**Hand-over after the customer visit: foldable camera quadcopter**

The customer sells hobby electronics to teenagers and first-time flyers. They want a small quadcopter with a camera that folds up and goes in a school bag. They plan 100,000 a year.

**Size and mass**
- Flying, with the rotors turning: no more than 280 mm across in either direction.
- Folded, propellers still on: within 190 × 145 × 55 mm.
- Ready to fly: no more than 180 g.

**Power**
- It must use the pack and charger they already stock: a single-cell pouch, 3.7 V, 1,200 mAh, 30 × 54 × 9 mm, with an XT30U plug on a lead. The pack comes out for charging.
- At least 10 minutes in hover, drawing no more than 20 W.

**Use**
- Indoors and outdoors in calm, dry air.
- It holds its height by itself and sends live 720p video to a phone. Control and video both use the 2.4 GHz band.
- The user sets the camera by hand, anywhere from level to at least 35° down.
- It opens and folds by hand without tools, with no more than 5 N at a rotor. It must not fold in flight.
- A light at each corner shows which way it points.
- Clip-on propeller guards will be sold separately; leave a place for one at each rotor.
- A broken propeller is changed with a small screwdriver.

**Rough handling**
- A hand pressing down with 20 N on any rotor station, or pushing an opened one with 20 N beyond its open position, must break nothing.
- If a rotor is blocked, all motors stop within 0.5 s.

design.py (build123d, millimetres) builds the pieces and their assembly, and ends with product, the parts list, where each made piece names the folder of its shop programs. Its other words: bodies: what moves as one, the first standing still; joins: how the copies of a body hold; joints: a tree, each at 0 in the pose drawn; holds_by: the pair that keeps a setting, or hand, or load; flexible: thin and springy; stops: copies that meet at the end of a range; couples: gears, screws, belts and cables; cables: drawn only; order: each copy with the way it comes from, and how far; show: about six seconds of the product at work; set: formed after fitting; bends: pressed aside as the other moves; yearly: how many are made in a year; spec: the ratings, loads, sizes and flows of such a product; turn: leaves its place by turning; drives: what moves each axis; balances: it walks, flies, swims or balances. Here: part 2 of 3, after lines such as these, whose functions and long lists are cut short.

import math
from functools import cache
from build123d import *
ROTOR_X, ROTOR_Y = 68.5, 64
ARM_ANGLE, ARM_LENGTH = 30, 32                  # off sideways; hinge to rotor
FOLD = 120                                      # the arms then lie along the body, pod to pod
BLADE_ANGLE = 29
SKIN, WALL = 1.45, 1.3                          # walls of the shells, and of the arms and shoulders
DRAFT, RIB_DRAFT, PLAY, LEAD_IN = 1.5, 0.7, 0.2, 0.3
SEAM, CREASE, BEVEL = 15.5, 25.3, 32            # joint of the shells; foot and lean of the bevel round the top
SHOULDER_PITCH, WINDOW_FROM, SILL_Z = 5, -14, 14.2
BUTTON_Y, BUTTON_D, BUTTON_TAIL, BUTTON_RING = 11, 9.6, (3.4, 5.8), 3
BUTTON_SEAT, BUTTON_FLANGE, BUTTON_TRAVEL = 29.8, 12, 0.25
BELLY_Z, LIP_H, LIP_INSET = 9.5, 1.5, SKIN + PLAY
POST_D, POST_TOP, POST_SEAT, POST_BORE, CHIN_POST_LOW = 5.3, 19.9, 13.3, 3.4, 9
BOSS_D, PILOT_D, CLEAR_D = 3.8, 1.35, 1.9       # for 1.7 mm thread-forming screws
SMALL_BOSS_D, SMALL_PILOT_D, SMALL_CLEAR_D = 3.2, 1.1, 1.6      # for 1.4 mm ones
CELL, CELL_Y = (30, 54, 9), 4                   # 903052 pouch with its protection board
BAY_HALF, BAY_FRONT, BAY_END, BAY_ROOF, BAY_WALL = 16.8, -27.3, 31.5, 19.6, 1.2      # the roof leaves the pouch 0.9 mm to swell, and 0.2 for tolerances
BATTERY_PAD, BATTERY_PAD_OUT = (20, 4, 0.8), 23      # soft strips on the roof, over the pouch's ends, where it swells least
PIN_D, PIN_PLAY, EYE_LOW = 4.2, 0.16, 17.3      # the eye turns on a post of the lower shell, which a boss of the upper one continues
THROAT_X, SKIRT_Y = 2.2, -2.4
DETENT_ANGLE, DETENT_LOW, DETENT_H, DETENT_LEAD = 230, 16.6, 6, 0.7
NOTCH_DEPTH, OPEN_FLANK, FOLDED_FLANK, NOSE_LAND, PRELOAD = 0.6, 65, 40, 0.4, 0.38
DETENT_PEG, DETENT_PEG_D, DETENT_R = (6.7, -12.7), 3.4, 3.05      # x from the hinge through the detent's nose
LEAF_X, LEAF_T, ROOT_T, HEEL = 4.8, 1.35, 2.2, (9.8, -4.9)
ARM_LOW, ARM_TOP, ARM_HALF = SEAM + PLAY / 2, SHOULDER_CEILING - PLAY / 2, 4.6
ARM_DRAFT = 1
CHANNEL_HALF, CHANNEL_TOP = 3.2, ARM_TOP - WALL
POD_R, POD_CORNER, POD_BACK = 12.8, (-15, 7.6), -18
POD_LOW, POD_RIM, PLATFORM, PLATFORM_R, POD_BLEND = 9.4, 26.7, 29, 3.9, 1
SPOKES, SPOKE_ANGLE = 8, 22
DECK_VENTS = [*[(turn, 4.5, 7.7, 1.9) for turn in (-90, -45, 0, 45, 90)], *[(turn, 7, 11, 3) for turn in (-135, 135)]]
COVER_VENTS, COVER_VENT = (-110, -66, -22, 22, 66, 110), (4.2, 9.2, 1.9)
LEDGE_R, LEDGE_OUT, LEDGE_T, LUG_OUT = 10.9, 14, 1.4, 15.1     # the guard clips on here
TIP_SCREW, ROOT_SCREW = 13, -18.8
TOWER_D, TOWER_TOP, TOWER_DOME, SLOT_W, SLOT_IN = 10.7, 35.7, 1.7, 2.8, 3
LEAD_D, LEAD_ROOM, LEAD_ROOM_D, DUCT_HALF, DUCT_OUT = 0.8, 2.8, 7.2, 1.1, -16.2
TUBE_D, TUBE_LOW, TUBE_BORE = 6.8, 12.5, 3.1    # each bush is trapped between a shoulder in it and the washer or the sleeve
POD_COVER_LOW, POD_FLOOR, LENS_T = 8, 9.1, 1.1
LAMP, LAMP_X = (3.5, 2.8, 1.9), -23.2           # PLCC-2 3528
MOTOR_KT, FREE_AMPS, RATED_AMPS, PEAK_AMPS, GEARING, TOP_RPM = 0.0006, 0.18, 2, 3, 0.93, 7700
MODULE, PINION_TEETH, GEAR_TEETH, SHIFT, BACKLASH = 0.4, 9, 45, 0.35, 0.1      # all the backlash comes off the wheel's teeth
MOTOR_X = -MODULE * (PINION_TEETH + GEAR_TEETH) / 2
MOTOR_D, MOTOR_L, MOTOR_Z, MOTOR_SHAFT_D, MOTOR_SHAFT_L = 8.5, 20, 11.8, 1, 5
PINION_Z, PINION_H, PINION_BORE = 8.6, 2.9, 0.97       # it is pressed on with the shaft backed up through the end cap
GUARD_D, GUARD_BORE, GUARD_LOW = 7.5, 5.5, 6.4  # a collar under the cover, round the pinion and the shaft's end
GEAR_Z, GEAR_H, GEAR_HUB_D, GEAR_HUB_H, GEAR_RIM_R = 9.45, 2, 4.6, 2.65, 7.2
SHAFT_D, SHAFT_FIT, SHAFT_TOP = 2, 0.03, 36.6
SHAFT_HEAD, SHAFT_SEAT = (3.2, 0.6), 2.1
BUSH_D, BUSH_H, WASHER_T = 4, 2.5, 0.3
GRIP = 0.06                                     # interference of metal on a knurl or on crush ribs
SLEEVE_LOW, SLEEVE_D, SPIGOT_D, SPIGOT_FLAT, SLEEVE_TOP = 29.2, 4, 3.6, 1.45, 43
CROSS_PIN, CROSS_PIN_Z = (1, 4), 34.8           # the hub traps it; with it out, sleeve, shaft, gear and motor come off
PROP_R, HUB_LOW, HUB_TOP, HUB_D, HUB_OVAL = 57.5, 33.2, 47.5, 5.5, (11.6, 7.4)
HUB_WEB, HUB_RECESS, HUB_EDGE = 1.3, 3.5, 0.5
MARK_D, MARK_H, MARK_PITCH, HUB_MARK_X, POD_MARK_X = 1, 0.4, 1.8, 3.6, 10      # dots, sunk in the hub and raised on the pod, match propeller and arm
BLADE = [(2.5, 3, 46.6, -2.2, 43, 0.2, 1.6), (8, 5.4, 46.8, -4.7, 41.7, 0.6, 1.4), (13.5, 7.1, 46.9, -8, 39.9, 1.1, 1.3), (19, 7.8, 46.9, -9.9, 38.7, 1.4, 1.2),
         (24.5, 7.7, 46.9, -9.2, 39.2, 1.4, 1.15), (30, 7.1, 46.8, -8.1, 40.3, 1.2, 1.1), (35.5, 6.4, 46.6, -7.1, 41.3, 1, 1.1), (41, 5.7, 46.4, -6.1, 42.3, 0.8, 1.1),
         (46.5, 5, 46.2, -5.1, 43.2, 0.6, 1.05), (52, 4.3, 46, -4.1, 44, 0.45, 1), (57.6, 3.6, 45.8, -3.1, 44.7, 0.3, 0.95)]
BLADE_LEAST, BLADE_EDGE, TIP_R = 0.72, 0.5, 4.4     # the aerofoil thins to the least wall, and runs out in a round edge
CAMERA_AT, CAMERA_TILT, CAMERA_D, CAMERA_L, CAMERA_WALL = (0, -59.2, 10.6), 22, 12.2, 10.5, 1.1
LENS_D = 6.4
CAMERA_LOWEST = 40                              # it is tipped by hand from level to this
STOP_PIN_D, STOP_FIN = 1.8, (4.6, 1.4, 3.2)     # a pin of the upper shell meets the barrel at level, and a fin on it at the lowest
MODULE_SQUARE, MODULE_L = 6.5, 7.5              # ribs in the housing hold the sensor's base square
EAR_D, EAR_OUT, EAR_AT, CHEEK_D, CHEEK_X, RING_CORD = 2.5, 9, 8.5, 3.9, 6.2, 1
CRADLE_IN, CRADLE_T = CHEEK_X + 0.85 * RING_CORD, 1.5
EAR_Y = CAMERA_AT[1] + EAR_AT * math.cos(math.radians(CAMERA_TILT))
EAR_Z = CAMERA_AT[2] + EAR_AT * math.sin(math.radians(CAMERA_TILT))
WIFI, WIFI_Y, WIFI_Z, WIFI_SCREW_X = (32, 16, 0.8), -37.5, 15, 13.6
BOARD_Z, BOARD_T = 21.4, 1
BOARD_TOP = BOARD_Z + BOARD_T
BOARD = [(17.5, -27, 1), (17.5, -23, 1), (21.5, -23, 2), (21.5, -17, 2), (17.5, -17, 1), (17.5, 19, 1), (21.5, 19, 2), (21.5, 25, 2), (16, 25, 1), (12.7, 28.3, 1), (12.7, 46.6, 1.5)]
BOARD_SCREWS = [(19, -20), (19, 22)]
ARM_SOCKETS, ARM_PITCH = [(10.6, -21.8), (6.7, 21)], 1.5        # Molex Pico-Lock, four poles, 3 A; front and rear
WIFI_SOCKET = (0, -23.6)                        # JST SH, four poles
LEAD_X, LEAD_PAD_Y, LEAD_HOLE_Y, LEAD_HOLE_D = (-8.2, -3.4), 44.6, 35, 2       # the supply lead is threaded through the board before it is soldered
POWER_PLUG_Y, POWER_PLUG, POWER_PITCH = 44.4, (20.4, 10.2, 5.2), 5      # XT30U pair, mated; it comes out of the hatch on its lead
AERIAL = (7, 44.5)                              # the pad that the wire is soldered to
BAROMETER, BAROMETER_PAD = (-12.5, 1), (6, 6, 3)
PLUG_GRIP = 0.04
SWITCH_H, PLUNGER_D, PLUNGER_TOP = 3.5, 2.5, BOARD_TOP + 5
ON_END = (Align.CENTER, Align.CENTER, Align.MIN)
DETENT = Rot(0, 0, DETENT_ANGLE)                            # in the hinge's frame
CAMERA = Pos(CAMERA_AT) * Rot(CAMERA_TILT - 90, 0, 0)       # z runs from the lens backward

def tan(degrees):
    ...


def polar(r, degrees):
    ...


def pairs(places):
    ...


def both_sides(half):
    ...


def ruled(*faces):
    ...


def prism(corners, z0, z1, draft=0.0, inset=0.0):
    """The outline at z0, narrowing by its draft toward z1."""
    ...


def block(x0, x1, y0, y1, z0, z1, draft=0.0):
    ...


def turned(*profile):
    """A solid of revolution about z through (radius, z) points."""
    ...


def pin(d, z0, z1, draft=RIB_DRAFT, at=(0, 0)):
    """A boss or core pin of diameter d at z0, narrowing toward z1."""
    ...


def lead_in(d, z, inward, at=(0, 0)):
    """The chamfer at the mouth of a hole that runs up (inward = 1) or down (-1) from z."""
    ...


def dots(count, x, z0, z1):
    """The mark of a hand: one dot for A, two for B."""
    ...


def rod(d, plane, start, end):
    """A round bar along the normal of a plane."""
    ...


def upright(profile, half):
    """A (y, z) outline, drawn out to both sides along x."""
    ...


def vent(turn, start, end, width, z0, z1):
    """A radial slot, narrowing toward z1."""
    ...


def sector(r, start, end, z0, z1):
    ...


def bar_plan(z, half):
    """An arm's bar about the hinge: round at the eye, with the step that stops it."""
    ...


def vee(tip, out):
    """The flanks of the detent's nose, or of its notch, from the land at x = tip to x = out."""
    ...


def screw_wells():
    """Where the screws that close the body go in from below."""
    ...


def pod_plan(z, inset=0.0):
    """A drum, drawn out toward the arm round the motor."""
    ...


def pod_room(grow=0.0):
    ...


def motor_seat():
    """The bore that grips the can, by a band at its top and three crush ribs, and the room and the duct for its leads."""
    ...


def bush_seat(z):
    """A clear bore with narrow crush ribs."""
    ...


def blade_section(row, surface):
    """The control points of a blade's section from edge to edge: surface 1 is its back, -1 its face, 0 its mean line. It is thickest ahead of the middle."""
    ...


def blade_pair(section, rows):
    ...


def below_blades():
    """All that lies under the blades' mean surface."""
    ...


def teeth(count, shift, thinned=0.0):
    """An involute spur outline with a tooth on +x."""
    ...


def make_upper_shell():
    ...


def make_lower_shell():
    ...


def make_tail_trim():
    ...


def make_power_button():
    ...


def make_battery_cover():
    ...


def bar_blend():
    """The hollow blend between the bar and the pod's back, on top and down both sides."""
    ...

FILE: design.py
@cache
def arm_body():
    """Bar, eye, pod and motor tower in one moulding, open below; it folds anticlockwise."""
    eye, deck = Location((-ARM_LENGTH, 0)), POD_RIM - WALL
    lean = (ARM_TOP - POD_LOW) * tan(ARM_DRAFT)
    with BuildPart() as spokes:
        for k in range(SPOKES):
            at = (k + 0.5) * 360 / SPOKES
            add(sector(POD_R, at - SPOKE_ANGLE / 2, at + SPOKE_ANGLE / 2, POD_RIM - 0.5, PLATFORM).moved(Location((*polar(1, at), 0))))
        add(turned((0, POD_RIM - 0.5), (POD_R - 0.9, POD_RIM - 0.5), (POD_R - 0.9, POD_RIM + 0.05), (PLATFORM_R - 0.2, PLATFORM - 0.3), (0, PLATFORM - 0.3)), mode=Mode.INTERSECT)
        add(ruled(pod_plan(POD_RIM - 1, 0.7), pod_plan(PLATFORM, 0.7)), mode=Mode.INTERSECT)
    with BuildPart() as duct:
        half, out = DUCT_HALF + 1.15, DUCT_OUT - 1.15
        add(prism([(out, -half, 1.4), (MOTOR_X - 1, -half, 1.4), (MOTOR_X - 1, half, 1.4), (out, half, 1.4)], deck + 0.5, TOWER_TOP, ARM_DRAFT))
        fillet(duct.faces().sort_by(Axis.Z)[-1].edges(), 0.9)
    with BuildPart() as tower:
        add(pin(TOWER_D, deck + 0.5, TOWER_TOP, RIB_DRAFT, (MOTOR_X, 0)))
        fillet(tower.faces().sort_by(Axis.Z)[-1].edges(), TOWER_DOME)
        add(duct.part)
        for turn in (45, 135, 225, 315):
            slot = prism([(SLOT_IN, -SLOT_W / 2, 1), (TOWER_D, -SLOT_W / 2, 0), (TOWER_D, SLOT_W / 2, 0), (SLOT_IN, SLOT_W / 2, 1)], PLATFORM + 0.1, TOWER_TOP + 1, -2)
            add(slot.moved(Pos(MOTOR_X, 0) * Rot(0, 0, turn)), mode=Mode.SUBTRACT)
    with BuildPart() as hollow:     # about the hinge: the channel, the leads' way under the eye and the bore
        end, half, bore = ARM_LENGTH + POD_BACK + 2.4, CHANNEL_HALF + 0.2, PIN_D + PIN_PLAY
        add(prism([(end, -half, 0), (end, half, 0), (THROAT_X - 0.7, half, 0), (3.2, 1.3, 0), (3.2, -1.5, 0), (5.5, -half, 0)], POD_LOW - 1, CHANNEL_TOP, 0.9))
        way = [(4, -1.2), (4, CHANNEL_HALF), (THROAT_X, CHANNEL_HALF), (THROAT_X - 0.6, 3.8), (THROAT_X - 0.6, 6), (-6, 6), (-6, -6), (-1, -6), (-1, SKIRT_Y), (1.6, SKIRT_Y)]
        add(prism([(*at, 0) for at in way], ARM_LOW - 1, EYE_LOW, ARM_DRAFT))
        add(turned((0, EYE_LOW - 0.2), (bore / 2 + LEAD_IN, EYE_LOW - 0.2), (bore / 2 + LEAD_IN, EYE_LOW), (bore / 2 + 0.05, EYE_LOW + LEAD_IN), (bore / 2, ARM_TOP - LEAD_IN), (bore / 2 + LEAD_IN, ARM_TOP), (0, ARM_TOP)))
    notch = prism([(*at, 0) for at in vee(ARM_HALF - NOTCH_DEPTH + 0.02, ARM_HALF + 0.5)], ARM_TOP + 1, ARM_LOW - 1, -0.5)
    with BuildPart() as arm:
        add(ruled(pod_plan(POD_LOW, lean), pod_plan(ARM_TOP), pod_plan(POD_RIM - 0.3, 0.12), pod_plan(POD_RIM, 0.4)))
        add(ruled(bar_plan(ARM_TOP, ARM_HALF), bar_plan(ARM_LOW, ARM_HALF - (ARM_TOP - ARM_LOW) * tan(ARM_DRAFT))).moved(eye))
        add(bar_blend())
        add(pin(2 * LEDGE_R, ARM_TOP - LEDGE_T / 2, ARM_TOP + LEDGE_T / 2, 0, (LEDGE_OUT - LEDGE_R, 0)))
        add(prism([(TIP_SCREW, -1.6, 0), (LUG_OUT, -1.6, 0.8), (LUG_OUT, 1.6, 0.8), (TIP_SCREW, 1.6, 0)], ARM_TOP, ARM_TOP - 1.5, ARM_DRAFT))
        add(spokes.part)
        with BuildSketch(Plane.XY.offset(deck + 0.5)):
            SlotCenterPoint((MOTOR_X / 2 + 0.5, 0), (0, 0), 2 * PLATFORM_R)
        extrude(amount=PLATFORM - deck - 0.5, taper=3)
        add(tower.part)
        add(pod_room(), mode=Mode.SUBTRACT)
        add(pin(SMALL_BOSS_D, POD_LOW, ARM_TOP - 0.2, -0.5, (TIP_SCREW, 0)))
        add(pin(TUBE_D, TUBE_LOW, deck + 0.5, -DRAFT))
        add(block(MOTOR_X + 3.5, -2.5, -0.65, 0.65, deck + 0.5, TUBE_LOW, RIB_DRAFT))      # this web sets the gears' distance
        for side in (-1, 1):                        # the bar's walls run on, and press the can against it
            add(block(POD_BACK + 1.3, MOTOR_X - 1.8, side * (CHANNEL_HALF - 0.15), side * ARM_HALF, deck + 0.5, TUBE_LOW, RIB_DRAFT))
        add([hollow.part.moved(eye), *(notch.moved(eye * Rot(0, 0, turn)) for turn in (DETENT_ANGLE, DETENT_ANGLE - FOLD))], mode=Mode.SUBTRACT)
        add([vent(*slot, PLATFORM, deck - 0.2) for slot in DECK_VENTS], mode=Mode.SUBTRACT)
        add(pin(SMALL_BOSS_D - 0.2, ARM_LOW + LENS_T, CHANNEL_TOP + 0.5, -RIB_DRAFT, (ROOT_SCREW, 0)))
        add(motor_seat(), mode=Mode.SUBTRACT)
        add(pin(TUBE_BORE, TUBE_LOW, PLATFORM, ARM_DRAFT), mode=Mode.SUBTRACT)
        add([bush_seat(TUBE_LOW), bush_seat(PLATFORM - BUSH_H)], mode=Mode.SUBTRACT)
        add([lead_in(BUSH_D, TUBE_LOW, 1), lead_in(BUSH_D, PLATFORM, -1)], mode=Mode.SUBTRACT)
        add(pin(SMALL_PILOT_D + 0.07, POD_LOW, POD_LOW + 8, 0.5, (TIP_SCREW, 0)), mode=Mode.SUBTRACT)
        add(pin(SMALL_PILOT_D + 0.05, ARM_LOW + LENS_T, CHANNEL_TOP, 0.5, (ROOT_SCREW, 0)), mode=Mode.SUBTRACT)
    return arm.part


def make_arm_a():
    with BuildPart() as arm:
        add(arm_body())
        add(dots(1, POD_MARK_X, POD_RIM - 0.3, POD_RIM + MARK_H))
    return arm.part


def make_arm_b():
    with BuildPart() as arm:
        add(arm_body().mirror(Plane.XZ))
        add(dots(2, POD_MARK_X, POD_RIM - 0.3, POD_RIM + MARK_H))
    return arm.part


def make_pod_cover():
    low = POD_COVER_LOW
    with BuildPart() as cover:
        add(ruled(pod_plan(low, 2.2), pod_plan(POD_LOW - 0.6, 0.81), pod_plan(POD_LOW, 0.8)))
        add(pin(SMALL_BOSS_D + 0.3, low, POD_LOW, 0, (TIP_SCREW, 0)))
        add(ruled(pod_plan(POD_LOW, WALL + 0.1), pod_plan(POD_LOW + 0.7, WALL + 0.2)))      # lip
        add(ruled(pod_plan(POD_FLOOR, WALL + 1.2), pod_plan(POD_LOW + 1, WALL + 1)), mode=Mode.SUBTRACT)
        add(pin(SMALL_BOSS_D + 0.5, POD_LOW, POD_LOW + 1, 0, (TIP_SCREW, 0)), mode=Mode.SUBTRACT)
        add(pin(SMALL_BOSS_D + 0.4, low, ARM_LOW, 0.5, (ROOT_SCREW, 0)))
        add(block(POD_BACK + 0.2, POD_BACK + 1.5, -CHANNEL_HALF + 0.1, CHANNEL_HALF - 0.1, POD_FLOOR, ARM_LOW, RIB_DRAFT))    # shuts the drum under the bar
        add(block(POD_BACK + 1, MOTOR_X - 3.1, -0.65, 0.65, POD_FLOOR - 0.5, MOTOR_Z - 0.15, RIB_DRAFT))      # keeps the motor up
        add(pin(GUARD_D, low + 0.3, GUARD_LOW, DRAFT, (MOTOR_X, 0)))
        add(turned((0, GUARD_LOW), (MOTOR_SHAFT_D, GUARD_LOW), (MOTOR_SHAFT_D, GUARD_LOW + 1), (GUARD_BORE / 2 - 0.05, GUARD_LOW + 1), (GUARD_BORE / 2, POD_LOW), (0, POD_LOW)).moved(Location((MOTOR_X, 0))), mode=Mode.SUBTRACT)
        add(pin(SHAFT_HEAD[0] + 1, POD_LOW, low, 0), mode=Mode.SUBTRACT)      # room for the shaft's head
        add([vent(turn, *COVER_VENT, POD_LOW, low) for turn in COVER_VENTS], mode=Mode.SUBTRACT)
        add([pin(SMALL_CLEAR_D - 0.05, low, ARM_LOW, -0.5, (x, 0)) for x in (TIP_SCREW, ROOT_SCREW)], mode=Mode.SUBTRACT)
    return cover.part


def make_lamp_lens():
    top = ARM_LOW + LENS_T
    with BuildPart() as lens:
        add(block(LAMP_X - LAMP[0] / 2 - 0.5, POD_BACK + 1.2, -CHANNEL_HALF + 0.05, CHANNEL_HALF - 0.05, ARM_LOW, top))
        for side in (-1, 1):
            add(block(LAMP_X - LAMP[0] / 2, LAMP_X + LAMP[0] / 2, side * (LAMP[1] / 2 + 0.05), side * (LAMP[1] / 2 + 1.05), top, top + 1))
        add(pin(SMALL_CLEAR_D, ARM_LOW, top, 0, (ROOT_SCREW, 0)), mode=Mode.SUBTRACT)
    return lens.part


def make_detent():
    """A hairpin, about the hinge's axis. Its nose is drawn free, as far into the eye as it is preloaded; nose and bore have lead-ins at both ends."""
    (x, y), (heel_x, heel_y), tip = DETENT_PEG, HEEL, ARM_HALF - NOTCH_DEPTH - PRELOAD
    inner, outer, half = x - DETENT_R, x + DETENT_R, DETENT_H / 2
    with BuildPart() as detent:
        with BuildSketch() as plan:
            Polygon((inner, y), (inner + ROOT_T, y), (inner + ROOT_T + 0.1, y + 4), (LEAF_X + LEAF_T, -1), (LEAF_X + LEAF_T - 0.15, 0.3), (LEAF_X, 1.4), vee(tip, tip + 1)[0], *vee(tip, LEAF_X)[1:], align=None)
            Polygon((outer, y), (heel_x - 0.35, heel_y - 0.9), (heel_x, heel_y - 0.3), (heel_x, heel_y + 0.3), (heel_x - 0.4, heel_y + 0.7), (heel_x - 0.4 - LEAF_T, heel_y + 0.7), (outer - ROOT_T, y + 4), (outer - ROOT_T, y), align=None)
            with Locations(DETENT_PEG):
                Circle(DETENT_R)
                Circle((DETENT_PEG_D + PIN_PLAY) / 2, mode=Mode.SUBTRACT)
            fillet(plan.vertices().sort_by_distance((x, y + DETENT_R + 0.2, 0))[:2], 0.72)
            fillet(plan.vertices().group_by(Axis.X)[0], 0.25)
        extrude(amount=half, both=True)
        with BuildSketch(Plane.XZ.offset(2)):
            for way in (-1, 1):
                Polygon((tip - 0.1, way * (half - DETENT_LEAD - 0.1)), (tip + DETENT_LEAD + 0.1, way * (half + 0.1)), (tip - 0.1, way * (half + 0.1)), align=None)
        extrude(amount=-4, mode=Mode.SUBTRACT)
        add([lead_in(DETENT_PEG_D, -way * half, way, DETENT_PEG) for way in (-1, 1)], mode=Mode.SUBTRACT)
    return detent.part


# ================================================================ drive
def make_pinion():
    with BuildPart() as pinion:
        extrude(teeth(PINION_TEETH, SHIFT), PINION_H, dir=(0, 0, 1))
        add([pin(PINION_BORE, 0, PINION_H, 0), lead_in(PINION_BORE - 0.2, PINION_H, -1)], mode=Mode.SUBTRACT)
    return pinion.part


def make_gear():
    with BuildPart() as gear:
        extrude(teeth(GEAR_TEETH, -SHIFT, BACKLASH), GEAR_H, dir=(0, 0, 1))
        add(pin(2 * GEAR_RIM_R, 0, GEAR_H, 0), mode=Mode.SUBTRACT)
        with BuildSketch():
            with PolarLocations(GEAR_RIM_R / 2 + 0.8, 6):
                Rectangle(GEAR_RIM_R - 1.2, 1.3)
        extrude(amount=1.3)
        add(pin(GEAR_HUB_D, 0, GEAR_HUB_H, 0))
        add(turned((0, 0), (SHAFT_SEAT / 2 + 0.25, 0), ((SHAFT_SEAT - GRIP) / 2, 0.3), ((SHAFT_SEAT - GRIP) / 2, GEAR_HUB_H), (0, GEAR_HUB_H)), mode=Mode.SUBTRACT)
    return gear.part


def shaft_profile(journal=SHAFT_D - SHAFT_FIT):
    """(radius, z) from the lower end: head, knurled seat of the gear, journal."""
    head, high = SHAFT_HEAD
    top, seat = SHAFT_TOP - GEAR_Z + high, high + GEAR_HUB_H - 0.1
    step = [(journal / 2, seat)] * (journal != SHAFT_SEAT)
    return [(0, 0), (head / 2 - 0.2, 0), (head / 2, 0.2), (head / 2, high), (SHAFT_SEAT / 2, high), (SHAFT_SEAT / 2, seat), *step,
            (journal / 2, top - LEAD_IN), (SHAFT_D / 2 - 0.25, top), (0, top)]


def cross_hole(d, z, reach=SLEEVE_D):
    return rod(d, Plane.XZ.shift_origin((0, 0, z)), -reach, reach)


def make_rotor_shaft():
    with BuildPart() as shaft:
        add(turned(*shaft_profile()))
        add(cross_hole(CROSS_PIN[0], CROSS_PIN_Z - GEAR_Z + SHAFT_HEAD[1]), mode=Mode.SUBTRACT)
    return shaft.part


def spigot(grow, z0):
    """The cone that carries the propeller; the flat above the shaft's end drives it."""
    with BuildPart() as form:
        add(pin(SPIGOT_D + 2 * grow, z0, SLEEVE_TOP, 0.5))
        add(block(SPIGOT_FLAT + grow, 3, -3, 3, SHAFT_TOP + 0.7 + 3 * grow, SLEEVE_TOP + 1, -0.5), mode=Mode.SUBTRACT)
    return form.part


def make_hub_sleeve():
    with BuildPart() as sleeve:
        add(pin(SLEEVE_D, HUB_LOW - 0.1, SLEEVE_LOW, 0.5))
        add(spigot(0, HUB_LOW - 0.1))
        add([pin(SHAFT_D, SLEEVE_LOW, SHAFT_TOP, 0), lead_in(SHAFT_D, SLEEVE_LOW, 1), cross_hole(CROSS_PIN[0] - 0.01, CROSS_PIN_Z)], mode=Mode.SUBTRACT)
        add(pin(SMALL_PILOT_D + 0.05, SLEEVE_TOP, SHAFT_TOP, 0.5), mode=Mode.SUBTRACT)
    return sleeve.part


@cache
def propeller():
    """Turns anticlockwise, seen from above."""
    def edge(one, other):
        on = lambda side: side[-1] + (side[-1] - side[-2]).normalized() * (4 / 3 * BLADE_EDGE)
        return Edge.make_bezier(one[-1], on(one), on(other), other[-1])

    def section(row):
        back, face = blade_section(row, 1), blade_section(row, -1)
        return Wire([Edge.make_bezier(*back), edge(back, face), Edge.make_bezier(*face[::-1]), edge(face[::-1], back[::-1])])
    with BuildPart() as boss:
        with BuildSketch(Plane.XY.offset(HUB_TOP)):
            Ellipse(HUB_OVAL[0] / 2, HUB_OVAL[1] / 2)
        with BuildSketch(Plane.XY.offset(HUB_TOP - 7)):
            Ellipse(HUB_OVAL[0] / 2 + 0.15, HUB_OVAL[1] / 2 + 0.15)
        loft()
        fillet(boss.faces().sort_by(Axis.Z)[-1].edges(), HUB_EDGE)
        add(below_blades(), mode=Mode.SUBTRACT)     # the plate reaches down to the blades' roots
        add(block(-BLADE[0][0], BLADE[0][0], -9, 9, HUB_LOW, HUB_TOP - 1.4), mode=Mode.SUBTRACT)
    with BuildPart() as blades:
        add(blade_pair(section, BLADE))
        with BuildSketch():
            SlotOverall(2 * PROP_R, 2 * TIP_R)
            Rectangle(2 * (PROP_R - TIP_R - 0.5), 30)
        extrude(amount=HUB_TOP + 2, mode=Mode.INTERSECT)
    with BuildPart() as prop:
        add(pin(HUB_D, HUB_LOW, HUB_TOP - 0.5, -0.5))
        add(boss.part)
        add(blades.part)
        add(spigot(0.06, HUB_LOW - 0.1), mode=Mode.SUBTRACT)
        add(lead_in(SPIGOT_D, HUB_LOW, 1), mode=Mode.SUBTRACT)
        add(block(-CROSS_PIN[0] / 2 - 0.1, CROSS_PIN[0] / 2 + 0.1, -CROSS_PIN[1] / 2 - 0.08, CROSS_PIN[1] / 2 + 0.08, HUB_LOW, CROSS_PIN_Z + CROSS_PIN[0], 0.5), mode=Mode.SUBTRACT)
        add(pin(SMALL_CLEAR_D, SLEEVE_TOP - 1, HUB_TOP, 0), mode=Mode.SUBTRACT)
        add(pin(HUB_RECESS, SLEEVE_TOP + HUB_WEB, HUB_TOP + 1, -3), mode=Mode.SUBTRACT)
    return prop.part


def make_propeller_a():
    with BuildPart() as prop:
        add(propeller().mirror(Plane.XZ))
        for side in (-1, 1):
            add(dots(1, side * HUB_MARK_X, HUB_TOP + 0.1, HUB_TOP - MARK_H), mode=Mode.SUBTRACT)
    return prop.part


def make_propeller_b():
    with BuildPart() as prop:
        add(propeller())
        for side in (-1, 1):
            add(dots(2, side * HUB_MARK_X, HUB_TOP + 0.1, HUB_TOP - MARK_H), mode=Mode.SUBTRACT)
    return prop.part


# ================================================================ camera and board
def camera_key(grow):
    """A flat in the housing's mouth, which clocks the back."""
    bore = CAMERA_D / 2 - CAMERA_WALL
    return prism([(-2.5, -bore - 0.3, 0), (2.5, -bore - 0.3, 0), (2.5, 0.4 + grow - bore, 0), (-2.5, 0.4 + grow - bore, 0)], CAMERA_L + grow, 1, -0.5)


def make_camera_housing():
    """A cup, z from its face backward, with two round ears, and ribs that hold the module's base on all four sides."""
    r, flat, across = CAMERA_D / 2, (MODULE_SQUARE - GRIP) / 2, Plane.YZ.shift_origin((0, 0, EAR_AT))
    with BuildPart() as rib:
        add(upright([(flat - 0.04, 1), (r - 1.5, 1), (r - 1.5, MODULE_L), (flat + LEAD_IN, MODULE_L), (flat + 0.02, MODULE_L - 0.8)], 1))
        add(block(-0.5, 0.5, 0, r, 1, MODULE_L, RIB_DRAFT), mode=Mode.INTERSECT)
    with BuildPart() as cup:
        add(turned((LENS_D / 2 + 0.1, 0.25), (LENS_D / 2 + 0.35, 0), (r - 1.3, 0), (r - 0.15, 0.7), (r, EAR_AT), (r - 0.04, CAMERA_L), (r - CAMERA_WALL, CAMERA_L),
                   (r - CAMERA_WALL, CAMERA_L - 1.5), (r - CAMERA_WALL - 0.15, 1.3), (LENS_D / 2 + 0.1, 1.3)))
        with PolarLocations(0, 4):
            add([rib.part.moved(Location((side * 2.3, 0))) for side in (-1, 1)])
        add([camera_key(0), block(-STOP_FIN[0] / 2, STOP_FIN[0] / 2, -r - STOP_FIN[2], 0.6 - r, EAR_AT - STOP_FIN[1] / 2, EAR_AT + STOP_FIN[1] / 2)])
        for side in (-1, 1):
            add([rod(CHEEK_D, across, side * (r - 0.6), side * CHEEK_X), rod(EAR_D, across, side * (r - 0.6), side * EAR_OUT)])
    return cup.part


def make_camera_back():
    r = CAMERA_D / 2 - CAMERA_WALL - 0.06
    with BuildPart() as back:
        add(turned((0, CAMERA_L - 1.3), (r - 0.3, CAMERA_L - 1.3), (r, CAMERA_L - 1), (r, CAMERA_L), (0, CAMERA_L)))
        add(turned((1, MODULE_L), (2, MODULE_L), (2, CAMERA_L - 1), (1, CAMERA_L - 1)))     # holds the module forward
        add([block(-2.6, 2.6, 2.3, 3.4, CAMERA_L - 2, CAMERA_L + 1), camera_key(0.06)], mode=Mode.SUBTRACT)     # for the flat cable, and the flat
    return back.part


def make_flight_board():
    with BuildPart() as board:
        add(prism(both_sides(BOARD), 0, BOARD_T))
        with BuildSketch():
            with Locations(*pairs(BOARD_SCREWS)):
                Circle(CLEAR_D / 2)
            with Locations(*[(x, LEAD_HOLE_Y) for x in LEAD_X]):
                Circle(LEAD_HOLE_D / 2)
        extrude(amount=BOARD_T, mode=Mode.SUBTRACT)
    return board.part


def make_battery_pad():
    with BuildPart() as pad:
        Box(*BATTERY_PAD, align=ON_END)
    return pad.part


def make_barometer_pad():
    with BuildPart() as pad:
        with BuildSketch():
            RectangleRounded(*BAROMETER_PAD[:2], 1)
        extrude(amount=BAROMETER_PAD[2])
    return pad.part


# ================================================================ bought parts
def tapping_screw(d, length):
    head = 0.95 * d
    with BuildPart() as screw:
        add(turned((0, -length), (0.1 * d, -length), (d / 2, 0.8 * d - length), (d / 2, 0), (head, 0), (head, 0.48 * d), (0.66 * d, 0.83 * d), (0, 0.83 * d)))
        with BuildSketch(Plane.XY.offset(0.4 * d)):
            Rectangle(d, 0.22 * d)
            Rectangle(0.22 * d, d)
        extrude(amount=d, mode=Mode.SUBTRACT)
    return screw.part


def make_shell_screw():
    return tapping_screw(1.7, 10)


def make_board_screw():
    return tapping_screw(1.7, 5)


def make_pod_screw():
    return tapping_screw(1.4, 6)


def make_long_screw():
    return tapping_screw(1.4, 12)


def make_short_screw():
    return tapping_screw(1.4, 4)


def make_thrust_washer():
    with BuildPart() as washer:
        Cylinder(2.5, WASHER_T, align=ON_END)
        Hole(1.1)
    return washer.part


def make_cross_pin():
    r, long = CROSS_PIN[0] / 2, CROSS_PIN[1]
    with BuildPart() as dowel:
        add(turned((0, 0), (r - 0.1, 0), (r, 0.1), (r, long - 0.1), (r - 0.1, long), (0, long)))
    return dowel.part


def make_friction_ring():
    with BuildPart() as ring:
        Torus((EAR_D + RING_CORD) / 2, RING_CORD / 2)
    return ring.part


def make_bush():
    r, bore = BUSH_D / 2, SHAFT_D / 2
    with BuildPart() as bush:
        add(turned((bore, 0), (r - 0.2, 0), (r, 0.2), (r, BUSH_H - 0.2), (r - 0.2, BUSH_H), (bore, BUSH_H)))
    return bush.part


def make_motor():
    r, bore = MOTOR_D / 2, MOTOR_SHAFT_D / 2 + 0.02
    with BuildPart() as can:
        add(turned((bore, 0), (r - 0.3, 0), (r, 0.3), (r, MOTOR_L - 0.3), (r - 0.3, MOTOR_L), (bore, MOTOR_L), (bore, MOTOR_L - 3), (r - 0.5, MOTOR_L - 3), (r - 0.5, 2), (bore, 2)))
    return can.part


def make_armature():
    r, end = MOTOR_SHAFT_D / 2, -MOTOR_SHAFT_L
    with BuildPart() as armature:
        add(turned((0, end), (r - 0.15, end), (r, end + 0.15), (r, 2.05), (3.5, 2.05), (3.5, MOTOR_L - 3.05), (r, MOTOR_L - 3.05), (r, MOTOR_L - 0.3), (0, MOTOR_L - 0.3)))
    return armature.part


def make_lamp():
    with BuildPart() as lamp:
        Box(*LAMP, align=ON_END)
    return lamp.part


def make_battery():
    with BuildPart() as pouch:
        Box(*CELL, align=ON_END)
        fillet(pouch.edges(), 1.5)
    return pouch.part


def power_half(side):
    """One half of the XT30U pair, from the middle toward side x, with its two solder cups."""
    long, wide, thick = (size / 2 for size in POWER_PLUG)
    with BuildPart() as half:
        add(block(2.5, side * 7.4, -wide, wide, -thick, thick))
        with BuildSketch(Plane.YZ.offset(side * 7)):
            with GridLocations(POWER_PITCH, 0, 2, 1):
                Circle(1.1)
        extrude(amount=side * (long - 7))
    return half.part


def power_nose(grip):
    return block(-3.5, 2.5, -4.3 - grip / 2, 4.3 + grip / 2, -1.8, 1.8)


def power_key():
    return block(-3.5, 2.5, 3.3, 4.5, -1.8, -0.8)


def make_battery_socket():
    with BuildPart() as socket:
        add(power_half(-1))
        add(power_nose(0), mode=Mode.SUBTRACT)
        add(power_key())
    return socket.part


def make_battery_plug():
    with BuildPart() as plug:
        add([power_half(1), power_nose(PLUG_GRIP)])
        add(power_key(), mode=Mode.SUBTRACT)
    return plug.part


def header(width, back, mouth, high, plug):
    """A side-entry socket, mouth toward +y, with a key slot in its roof."""
    with BuildPart() as socket:
        add(block(-width / 2, width / 2, back, mouth, 0, high))
        add(plug, mode=Mode.SUBTRACT)
    return socket.part


def housing(width, nose, tail, low, high):
    with BuildPart() as plug:
        add(block(-width / 2, width / 2, nose, tail, low, high))
        add(block(-width / 4, width / 4, nose, tail, high, high + 0.5))
    return plug.part


def make_arm_plug(grip=PLUG_GRIP):
    return housing(7.5 + grip, -1.3, 5.2, 0.3, 1.5)


def make_arm_socket():
    return header(9.85, -2.8, 3.4, 2, make_arm_plug(0))


def make_wifi_plug(grip=PLUG_GRIP):
    return housing(5 + grip, -0.6, 4.4, 0.5, 2.4)


def make_wifi_socket():
    return header(6, -1.7, 2.6, 2.9, make_wifi_plug(0))


def make_power_switch():
    with BuildPart() as switch:
        Box(4.5, 4.5, SWITCH_H, align=ON_END)
        add(pin(PLUNGER_D + 0.1, 1.5, SWITCH_H, 0), mode=Mode.SUBTRACT)
    return switch.part


def make_switch_plunger():
    with BuildPart() as plunger:
        add(pin(PLUNGER_D, 1.5 + BUTTON_TRAVEL, PLUNGER_TOP - BOARD_TOP, 0))
    return plunger.part


def make_wifi_board():
    with BuildPart() as module:
        with BuildSketch():
            RectangleRounded(*WIFI[:2], 1)
            with Locations(*pairs([(WIFI_SCREW_X, 0)])):
                Circle(SMALL_CLEAR_D / 2, mode=Mode.SUBTRACT)
        extrude(amount=WIFI[2])
        add(block(-11, -3, -2, 6, WIFI[2], WIFI[2] + 1.5))      # radio under its shield
        add(block(3.5, 10.5, -2, 5, WIFI[2], WIFI[2] + 0.9))    # video processor
        add(block(-4.5, 4.5, -5.5, -2.5, WIFI[2], WIFI[2] + 1))     # flat cable's socket
    return module.part


def make_camera_module():
    """It looks along +z."""
    r = LENS_D / 2
    with BuildPart() as module:
        add(turned((0, -1.2), (1.5, -1.2), (1.5, -0.5), (1.9, -0.15), (2.2, -0.15), (2.3, -0.45), (2.6, -0.45), (2.7, 0), (r, 0), (r, -1.3), (r + 0.4, -1.3), (r + 0.4, -4.5), (0, -4.5)))
        add(block(-MODULE_SQUARE / 2, MODULE_SQUARE / 2, -MODULE_SQUARE / 2, MODULE_SQUARE / 2, -MODULE_L, -4.5))
    return module.part


def make_camera_lens():
    with BuildPart() as lens:
        with BuildSketch(Plane.XZ):
            with BuildLine():
                Polyline((1.5, -0.7), (1.5, -1.2), (0, -1.2), (0, -0.3))
                TangentArc((0, -0.3), (1.5, -0.7), tangent=(1, 0))
            make_face()
        revolve(axis=Axis.Z)
    return lens.part


# ================================================================ assembly
# name, side in x, side in y; arms A fold anticlockwise and carry the clockwise propellers
CORNERS = [("front right", 1, -1), ("rear left", -1, 1), ("front left", -1, -1), ("rear right", 1, 1)]


def heading(sx, sy, angle):
    return math.degrees(math.atan2(sy * tan(angle), sx))


PODS = [Pos(sx * ROTOR_X, sy * ROTOR_Y) * Rot(0, 0, heading(sx, sy, ARM_ANGLE)) for _, sx, sy in CORNERS]
PROPS = [Pos(sx * ROTOR_X, sy * ROTOR_Y) * Rot(0, 0, heading(sx, sy, BLADE_ANGLE)) for _, sx, sy in CORNERS]
SOCKETS = [Pos(sx * ARM_SOCKETS[sy > 0][0], ARM_SOCKETS[sy > 0][1], BOARD_TOP) * Rot(0, 0, 180 * (sy < 0)) for _, sx, sy in CORNERS]
WIFI_PORT, POWER_PORT = Pos(*WIFI_SOCKET, BOARD_TOP) * Rot(0, 0, 180), Pos(0, POWER_PLUG_Y, BELLY_Z + POWER_PLUG[1] / 2) * Rot(90, 180, 0)

if __name__ == "__main__":
    arm_a, arm_b, prop_a, prop_b = make_arm_a(), make_arm_b(), make_propeller_a(), make_propeller_b()
    motor, armature, pinion, gear, shaft = make_motor(), make_armature(), make_pinion(), make_gear(), make_rotor_shaft()
    bush, washer, sleeve, detent = make_bush(), make_thrust_washer(), make_hub_sleeve(), make_detent()
    pod_cover, lens, lamp, socket, plug = make_pod_cover(), make_lamp_lens(), make_lamp(), make_arm_socket(), make_arm_plug()
    shell_screw, board_screw = make_shell_screw(), make_board_screw()
    pod_screw, long_screw, short_screw = make_pod_screw(), make_long_screw(), make_short_screw()
    cross_pin, ring, battery_pad = make_cross_pin(), make_friction_ring(), make_battery_pad()
    upward = Rot(180, 0, 0)
    at_hinge = Pos(-ARM_LENGTH, 0, DETENT_LOW + DETENT_H / 2)
    assembly = Compound(children=[
        make_lower_shell(),  # Lower shell-1
        make_upper_shell(),  # Upper shell-1
        make_tail_trim(),  # Tail trim-1
        Pos(0, BUTTON_Y) * make_power_button(),  # Power button-1
        make_battery_cover(),  # Battery cover-1
        Pos(0, CELL_Y, BELLY_Z) * make_battery(),  # Battery-1
        *[Pos(0, CELL_Y + side * BATTERY_PAD_OUT, BAY_ROOF - BATTERY_PAD[2]) * battery_pad for side in (-1, 1)],  # Battery pad
        POWER_PORT * make_battery_plug(),  # Battery plug-1
        POWER_PORT * make_battery_socket(),  # Battery socket-1
        Pos(0, 0, BOARD_Z) * make_flight_board(),  # Flight board-1
        Pos(0, BUTTON_Y, BOARD_TOP) * make_power_switch(),  # Power switch-1
        Pos(0, BUTTON_Y, BOARD_TOP) * make_switch_plunger(),  # Switch plunger-1
        Pos(*BAROMETER, BOARD_TOP) * make_barometer_pad(),  # Barometer pad-1
        *[place * socket for place in SOCKETS],  # Arm socket
        *[place * plug for place in SOCKETS],  # Arm plug
        WIFI_PORT * make_wifi_socket(),  # Video socket-1
        WIFI_PORT * make_wifi_plug(),  # Video plug-1
        Pos(0, WIFI_Y, WIFI_Z) * make_wifi_board(),  # Video board-1
        CAMERA * make_camera_housing(),  # Camera housing-1
        CAMERA * make_camera_back(),  # Camera back-1
        CAMERA * upward * make_camera_module(),  # Camera module-1
        CAMERA * upward * make_camera_lens(),  # Camera lens-1
        *[Pos(side * (CHEEK_X + CRADLE_IN) / 2, EAR_Y, EAR_Z) * Rot(0, 90, 0) * ring for side in (-1, 1)],  # Friction ring
        *[pod * at_hinge * DETENT * detent for pod in PODS[:2]],  # Detent
        *[pod * at_hinge * upward * DETENT * detent for pod in PODS[2:]],  # Detent
        *[pod * arm_a for pod in PODS[:2]],  # Arm A
        *[pod * arm_b for pod in PODS[2:]],  # Arm B
        *[pod * pod_cover for pod in PODS],  # Pod cover
        *[pod * lens for pod in PODS],  # Lamp lens
        *[pod * Pos(LAMP_X, 0, ARM_LOW + LENS_T) * lamp for pod in PODS[::2]],  # Front lamp
        *[pod * Pos(LAMP_X, 0, ARM_LOW + LENS_T) * lamp for pod in PODS[1::2]],  # Rear lamp
        *[pod * Pos(MOTOR_X, 0, MOTOR_Z) * motor for pod in PODS[:2]],  # Motor A
        *[pod * Pos(MOTOR_X, 0, MOTOR_Z) * motor for pod in PODS[2:]],  # Motor B
        *[pod * Pos(MOTOR_X, 0, MOTOR_Z) * armature for pod in PODS[:2]],  # Armature A
        *[pod * Pos(MOTOR_X, 0, MOTOR_Z) * armature for pod in PODS[2:]],  # Armature B
        *[pod * Pos(MOTOR_X, 0, PINION_Z) * pinion for pod in PODS],  # Pinion
        *[pod * Pos(0, 0, GEAR_Z) * gear for pod in PODS],  # Gear
        *[place * Pos(0, 0, GEAR_Z - SHAFT_HEAD[1]) * shaft for place in PROPS],  # Rotor shaft
        *[pod * Pos(0, 0, GEAR_Z + GEAR_HUB_H) * washer for pod in PODS],  # Thrust washer
        *[pod * Pos(0, 0, TUBE_LOW) * bush for pod in PODS],  # Bush
        *[pod * Pos(0, 0, PLATFORM - BUSH_H) * bush for pod in PODS],  # Bush
        *[place * sleeve for place in PROPS],  # Hub sleeve
        *[place * Pos(0, CROSS_PIN[1] / 2, CROSS_PIN_Z) * Rot(90, 0, 0) * cross_pin for place in PROPS],  # Cross pin
        *[place * prop_a for place in PROPS[:2]],  # Propeller A
        *[place * prop_b for place in PROPS[2:]],  # Propeller B
        *[pod * Pos(TIP_SCREW, 0, POD_COVER_LOW) * upward * pod_screw for pod in PODS],  # Pod screw
        *[pod * Pos(ROOT_SCREW, 0, POD_COVER_LOW) * upward * long_screw for pod in PODS],  # Long screw
        *[place * Pos(0, 0, SLEEVE_TOP + HUB_WEB) * pod_screw for place in PROPS],  # Propeller screw
        *[Pos(*at, POST_SEAT) * upward * shell_screw for at in screw_wells()],  # Shell screw
        *[Pos(*at, BOARD_TOP) * board_screw for at in pairs(BOARD_SCREWS)],  # Board screw
        *[Pos(*at, WIFI_Z + WIFI[2]) * short_screw for at in pairs([(WIFI_SCREW_X, WIFI_Y)])],  # Video screw
    ])


# ================================================================ product
def point(place, x, y, z):
    return [round(v, 3) for v in (place * Pos(x, y, z)).position]


def copies(name, count):
    return [f"{name}-{k + 1}" for k in range(count)]


UP, DOWN = [0, 0, 1], [0, 0, -1]
bodies = {"frame": ["Lower shell-1"], "button": ["Power button-1", "Switch plunger-1"],
          "camera": ["Camera housing-1", "Camera back-1", "Camera module-1", "Camera lens-1", *copies("Friction ring", 2)]}
LEVEL, LOWEST = -CAMERA_TILT, CAMERA_LOWEST - CAMERA_TILT
joins, joints, stops, couples, drives, bends, cables, arm_steps = [], [], [], [], [], [], [], []


def rotor_torque(amps):
    return round(MOTOR_KT * (amps - FREE_AMPS) * GEAR_TEETH / PINION_TEETH * GEARING, 4)

# Supply: one rail, VBAT, 3.7 V from the 1,200 mAh cell through its protection board and the XT30 pair (15 A): 5.38 A in hover, 9.6 A at full throttle, 12.4 A with all limits reached.
# +2V8 (20 mA) comes from the board's regulator, which the power button wakes with 0.1 mA; it feeds controller, gyroscope, barometer and radio.
# Motors M1 to M4: VBAT, a low-side CSD17313Q2 (5 A), a flyback diode and a 10 mohm shunt each; poles 1 and 2 of their arm's plug (3 A).
# A blocked motor would take 8 A. The controller reads each shunt every PWM period and holds the winding to 3 A; after 0.3 s at that limit it stops all four.
# Lamps: VBAT through a resistor each, 68 ohm for white and 120 for red, and one common transistor, 18 mA on a full cell; poles 3 and 4 of the same plug.
# Video board: switched VBAT (0.3 A) and a serial pair through the small plug; it feeds the camera with 2.8 V through the flat cable.
# Stop: the button, the handset's key or a lost link drops all four gates, which resistors hold low. There are no brakes or encoders.
for k, ((corner, sx, sy), pod, socket_at) in enumerate(zip(CORNERS, PODS, SOCKETS)):
    n, hand, way = k + 1, "AB"[k // 2], -sx * sy
    arm, rotor, spindle = f"{corner} arm", f"{corner} rotor", f"{corner} motor"
    frame, can, core, prop = (f"{name} {hand}-{k % 2 + 1}" for name in ("Arm", "Motor", "Armature", "Propeller"))
    light = f"{('Front', 'Rear')[k % 2]} lamp-{k // 2 + 1}"
    low_bush, top_bush, screws = f"Bush-{n}", f"Bush-{n + 4}", [f"Pod screw-{n}", f"Long screw-{n}"]
    bodies[arm] = [frame, can, low_bush, top_bush, f"Pod cover-{n}", f"Lamp lens-{n}", light, *screws]
    bodies[rotor] = [f"Rotor shaft-{n}", f"Gear-{n}", f"Thrust washer-{n}", f"Hub sleeve-{n}", f"Cross pin-{n}", prop, f"Propeller screw-{n}"]
    bodies[spindle] = [core, f"Pinion-{n}"]
    joins += [[can, frame, "press"], [low_bush, frame, "press"], [top_bush, frame, "press"], [f"Pinion-{n}", core, "press"], [f"Gear-{n}", f"Rotor shaft-{n}", "press"],
              [f"Cross pin-{n}", f"Hub sleeve-{n}", "press"], [light, f"Lamp lens-{n}", "glue"],
              [f"Arm socket-{n}", "Flight board-1", "solder"], [f"Arm plug-{n}", f"Arm socket-{n}", "press"]]      # the plug also has a latch of its own
    joints += [{"name": f"{corner} fold", "type": "hinge", "on": "frame", "moves": arm, "at": point(pod, -ARM_LENGTH, 0, SEAM), "axis": [0, 0, way], "range": [0, FOLD],
                "after": {rotor: 90}, "holds_by": [f"Detent-{n}", frame]},
               {"name": rotor, "type": "hinge", "on": arm, "moves": rotor, "at": point(pod, 0, 0, TUBE_LOW), "axis": [0, 0, -way]},
               {"name": spindle, "type": "hinge", "on": arm, "moves": spindle, "at": point(pod, MOTOR_X, 0, MOTOR_Z), "axis": [0, 0, -way]}]
    stops += [{"joint": f"{corner} fold", "at": end, "between": [frame, "Upper shell-1"]} for end in (0, FOLD)]
    couples.append({"follows": spindle, "drive": rotor, "ratio": -GEAR_TEETH / PINION_TEETH, "between": [f"Pinion-{n}", f"Gear-{n}"]})
    drives.append({"joint": rotor, "by": [can, core], "rated": rotor_torque(RATED_AMPS), "peak": rotor_torque(PEAK_AMPS), "speed": TOP_RPM * 6})
    bends.append([f"Detent-{n}", frame])
    arm_steps += [
        {"group": f"motor {n}", "steps": [{"put": [can, core]}, {"put": [f"Pinion-{n}"], "from": DOWN, "travel": 5}]},
        {"group": f"shaft {n}", "steps": [{"put": [f"Rotor shaft-{n}"]}, {"put": [f"Gear-{n}"], "from": UP, "travel": 30}, {"put": [f"Thrust washer-{n}"], "from": UP, "travel": 27}]},
        {"group": f"lamp {n}", "steps": [{"put": [f"Lamp lens-{n}"]}, {"put": [light], "from": UP, "travel": 5}]},
        {"group": f"arm {n}", "steps": [
            {"put": [frame]}, {"put": [top_bush], "from": UP, "travel": 10}, {"put": [low_bush], "from": DOWN, "travel": 10},
            {"put": [f"@motor {n}"], "from": DOWN, "travel": 26}, {"put": [f"@shaft {n}"], "from": DOWN, "travel": 30}, {"put": [f"Hub sleeve-{n}"], "from": UP, "travel": 10},
            {"put": [f"Cross pin-{n}"], "from": [*polar(1, heading(sx, sy, BLADE_ANGLE) + 90), 0], "travel": 6},
            {"put": [f"@lamp {n}"], "from": DOWN, "travel": 12}, {"put": [f"Pod cover-{n}"], "from": DOWN, "travel": 10}, {"put": screws, "from": DOWN, "travel": 14}]}]

    # all four leads pass the post on the folding side, two by two under the eye, drop into the trench, and lie slack in the body
    along = lambda x, y, z: point(pod, x, way * y, z)
    hinge = lambda x, y, z: along(x - ARM_LENGTH, y, z)
    round_post = lambda r, z: [hinge(*polar(r, 55), z), hinge(*polar(r, 88), z - 0.1)]
    duct, cap, low, lamp_end = DUCT_OUT + 0.58, MOTOR_Z + MOTOR_L, SILL_Z + 0.5, LAMP_X - LAMP[0] / 2
    motor_lead = lambda side: [along(MOTOR_X, side * 1.3, cap), along(MOTOR_X - 0.7, side * 1.15, cap + 1.65), along((MOTOR_X + duct) / 2, side * 0.75, cap + 2.35), along(duct + 0.7, side * 0.55, cap + 1.65),
                               *(along(duct, side * 0.5, z) for z in (cap, 29.5, 26)), along(duct, side * 1.2, 22.8), along(-16.7, side * 2.2, 20.4), along(ROOT_SCREW - 0.4, side * 2.45, 19.4)]
    leads = [(LEAD_D, ("red", "white")[k // 2], motor_lead(1) + [hinge(8.5, 2.75, 18.7), hinge(6.2, 2.75, 17.3), hinge(4, 2.55, 16.15), *round_post(3.3, 16)], [(-6.5, 0.9, low), (-10.5, -1.2, low)]),
             (LEAD_D, ("blue", "black")[k // 2], motor_lead(-1) + [hinge(10, -1.2, 19.7), hinge(7.3, 1.3, 19.3), hinge(4.4, 2.4, 17.6), *round_post(3.3, 16.83)], [(-6.5, 1.9, low + 0.4), (-10.5, -0.2, low)]),
             (0.6, "yellow", [along(lamp_end, 0.7, 17.8), hinge(5, 0.9, 17.3), hinge(3.1, 1.3, 16.8), *round_post(2.55, 16.75)], [(-6.5, -0.2, low + 0.3), (-10.5, -2.1, low)]),
             (0.6, "green", [along(lamp_end, -0.7, 17.6), hinge(5.2, -0.2, 16.7), hinge(3.1, 1, 16.05), *round_post(2.55, 16)], [(-6.5, -1.2, low), (-10.5, -2.85, low)])]
    for pole, (d, colour, in_arm, under_detent) in enumerate(leads):
        lane, mouth = under_detent[-1][1], point(socket_at, (1.5 - pole) * ARM_PITCH, 5.2, 0.95)
        shoulder = [hinge(*p) for p in under_detent + [(-14, lane, low), (-17.5, lane, low), (-21.8, lane, 16.2), (-25, lane, 19.4)]]
        if sy < 0:
            inside = [[mouth[0] + sx * 3, -35 + lane, 23.8], [mouth[0] + sx * 0.3, mouth[1] - 3.6, 24]]
        else:
            inside = [[sx * 13.6, 32.4 - lane / 2, 23 + 0.8 * (pole % 2)], [mouth[0] + sx * 1.3, mouth[1] + 3.8, 24.2 + pole % 2]]
        cables.append({"d": d, "finish": f"{colour} plastic", "through": [[arm, p] for p in in_arm] + [["frame", p] for p in shoulder + inside + [mouth]]})

# The cell's and the board's leads, AWG 22 silicone, cross the bay before they turn into the pair, so that it can be drawn 25 mm out of the hatch and parted there.
CELL_END, ARCH, BEND = CELL_Y + CELL[1] / 2, (LEAD_PAD_Y - LEAD_HOLE_Y) / 2, 4.5
LANE, EAST, WEST = POWER_PLUG_Y - 2 * BEND, [1, 0, 0], [-1, 0, 0]
for colour, side, x, cell_z, board_z in (("red", -1, LEAD_X[0], 11.1, 14.6), ("black", 1, LEAD_X[1], 12.8, 16.4)):
    end, z = POWER_PLUG[0] / 2, BELLY_Z + (POWER_PLUG[1] + side * POWER_PITCH) / 2
    from_cell = [([13, CELL_END, cell_z], [0, 1, 0]), ([13 - BEND, LANE, cell_z], WEST), ([0, LANE, cell_z], WEST), ([-end, LANE, cell_z + 0.3], WEST),
                 ([-end - BEND, LANE + BEND, (cell_z + z) / 2], [0, 1, 0]), ([-end, POWER_PLUG_Y, z], EAST)]
    to_board = [([end, POWER_PLUG_Y, z], EAST), ([end + BEND, LANE + BEND, (board_z + z) / 2], [0, -1, 0]), ([end, LANE, board_z], WEST), ([x + BEND, LEAD_HOLE_Y, board_z], WEST),
                ([x, LEAD_HOLE_Y, board_z + BEND], UP), ([x, LEAD_HOLE_Y, BOARD_Z + BOARD_T / 2], UP), ([x, LEAD_HOLE_Y + ARCH, BOARD_TOP + ARCH - 0.3], [0, 1, 0]), ([x, LEAD_PAD_Y, BOARD_TOP], DOWN)]
    cables += [{"d": BEND / 3, "finish": f"{colour} rubber", "through": [["frame", *p] for p in way]} for way in (from_cell, to_board)]
for pole, colour in enumerate(("red", "black", "yellow", "white")):     # the video board's own lead
    x = pole - 1.5
    cables.append({"d": 0.6, "finish": f"{colour} plastic", "through": [["frame", [x, WIFI_Y + 3.5, WIFI_Z + WIFI[2]], UP], ["frame", point(WIFI_PORT, -x, 4.4, 1.5), [0, 1, 0]]]})
cables += [
    {"d": 0.3, "finish": "orange plastic", "through": [["camera", point(CAMERA, 0, 2.85, z)] for z in (MODULE_L, CAMERA_L + 0.5)] +       # flat cable, with a loop for the tilt
     [["frame", [0, WIFI_Y - WIFI[1] / 2 + y, WIFI_Z + z]] for y, z in ((-0.3, -3.2), (0.9, -2.1), (0, -0.9), (-1.1, 0.3), (0, 1.5), (2.5, 1.3))]},
    {"d": 0.7, "finish": "grey plastic", "through": [["frame", p] for p in ([*AERIAL, BOARD_TOP + 0.35], [7, 47, BOARD_TOP + 0.3], [7, 51, 21.6], [4, 57.5, 21.2], [-11, 60, 21])]},        # quarter-wave aerial, 2.4 GHz
    {"d": 0.7, "finish": "grey plastic", "through": [["frame", p] for p in ([-11, WIFI_Y - 5, WIFI_Z + WIFI[2] + 0.35], [-17, -47, 18], [-13, -53, 20.5], [-9.5, -58, 21.5], [-2, -60.7, 22])]}]       # the video board's aerial

BLACK = "#2e2e30 plastic"
moulded = lambda folder, material="ABS", finish=BLACK: {"folder": folder, "material": material, "finish": finish}
unit = lambda name, material, finish, grams: {"bought": name, "material": material, "finish": finish, "grams": grams}
MOTOR = "coreless brushed motor 8520, 3.7 V 7.4 W, 16000 rpm/V, shaft 1 x 5, {} leads"
SWITCH, CAMERA_UNIT = "tactile push switch 4.5 x 4.5 x 5, 12 V 50 mA, 1.6 N", "camera module 720p with lens and flat cable, 2.8 V"
ROTORS, FOLDS = ([f"{corner} {part}" for corner, _, _ in CORNERS] for part in ("rotor", "fold"))
STOWED = {f"{corner} rotor": (45 - heading(sx, sy, BLADE_ANGLE)) * sx * sy % 180 for corner, sx, sy in CORNERS}     # blades set parallel, so that the arms can fold

product = {
    "name": "Folding camera quadcopter",
    "yearly": 100000,
    "pieces": {
        "Lower shell": moulded("lower_shell"),
        "Upper shell": moulded("upper_shell"),
        "Tail trim": {**moulded("tail_trim", finish="#e0c010 plastic"), "set": True},
        "Power button": moulded("power_button"),
        "Battery cover": moulded("battery_cover", "acetal (POM)"),
        "Camera housing": moulded("camera_housing"),
        "Camera back": moulded("camera_back"),
        "Arm A": moulded("arm_a"),
        "Arm B": moulded("arm_b"),
        "Pod cover": moulded("pod_cover"),
        "Lamp lens": moulded("lamp_lens", "PC", "clear"),
        "Detent": {**moulded("detent", "acetal (POM)", "black plastic"), "flexible": True},
        "Propeller A": moulded("propeller_a", "PP", "#48484a plastic"),
        "Propeller B": moulded("propeller_b", "PP", "#48484a plastic"),
        "Hub sleeve": moulded("hub_sleeve", "acetal (POM)", "black plastic"),
        "Gear": moulded("gear", "acetal (POM)", "white plastic"),
        "Pinion": moulded("pinion", "acetal (POM)", "white plastic"),
        "Rotor shaft": {"folder": "rotor_shaft", "material": "stainless steel 304", "finish": "stainless steel"},
        "Flight board": {"folder": "flight_board", "material": "FR4", "finish": "green"},
        "Barometer pad": {"folder": "barometer_pad", "material": "foam", "finish": "black foam"},
        "Battery pad": {"folder": "battery_pad", "material": "foam", "finish": "black foam"},
        "Motor A": unit(MOTOR.format("red and blue"), "steel", "blackened steel", 5),
        "Armature A": unit(MOTOR.format("red and blue"), "steel", "steel", 1),
        "Motor B": unit(MOTOR.format("black and white"), "steel", "blackened steel", 5),
        "Armature B": unit(MOTOR.format("black and white"), "steel", "steel", 1),
        "Battery": unit("lithium polymer battery 903052, 3.7 V 1200 mAh 25C, with protection board that reads its own thermistor", "aluminium", "aluminium", 28),      # a foil pouch
        "Battery plug": unit("plug XT30U-F, 15 A", "PA6", "yellow plastic", 0.9),
        "Battery socket": unit("socket XT30U-M, 15 A", "PA6", "yellow plastic", 0.9),
        "Arm socket": unit("socket Molex Pico-Lock 504050-0491, 3 A", "PA6", "black plastic", 0.2),
        "Arm plug": unit("plug Molex Pico-Lock 504051-0401, 3 A", "PA6", "black plastic", 0.15),
        "Video socket": unit("socket JST SM04B-SRSS-TB", "PA6", "white plastic", 0.1),
        "Video plug": unit("plug JST SHR-04V-S", "PA6", "white plastic", 0.05),
        "Video board": unit("Wi-Fi video transmitter module 720p, 3.7 V 1 W, with lead and aerial", "FR4", "#17407a plastic", 2.5),
        "Camera module": unit(CAMERA_UNIT, "PC", "steel", 0.7),
        "Camera lens": unit(CAMERA_UNIT, "glass", "black plastic", 0.02),
        "Power switch": unit(SWITCH, "PA6", "steel", 0.2),
        "Switch plunger": unit(SWITCH, "PA6", "black plastic", 0.04),
        "Front lamp": unit("LED 3528 white 3 V 20 mA, wired", "PC", "white plastic", 0.03),
        "Rear lamp": unit("LED 3528 red 2 V 20 mA, wired", "PC", "red plastic", 0.03),
        "Bush": unit("oil-filled sintered bronze bush 2 x 4 x 2.5", "sintered bronze", "bronze", 0.16),
        "Thrust washer": {"bought": "ISO7089 M2"},
        "Cross pin": {"bought": "ISO2338 1x4"},
        "Friction ring": {"bought": "ORING 2.5x1"},
        "Shell screw": {"bought": "TAPPING 1.7x10"},
        "Board screw": {"bought": "TAPPING 1.7x5"},
        "Pod screw": {"bought": "TAPPING 1.4x6", "finish": "blackened steel"},
        "Long screw": {"bought": "TAPPING 1.4x12", "finish": "blackened steel"},
        "Propeller screw": {"bought": "TAPPING 1.4x6"},
        "Video screw": {"bought": "TAPPING 1.4x4"},
    },
    "bodies": bodies,
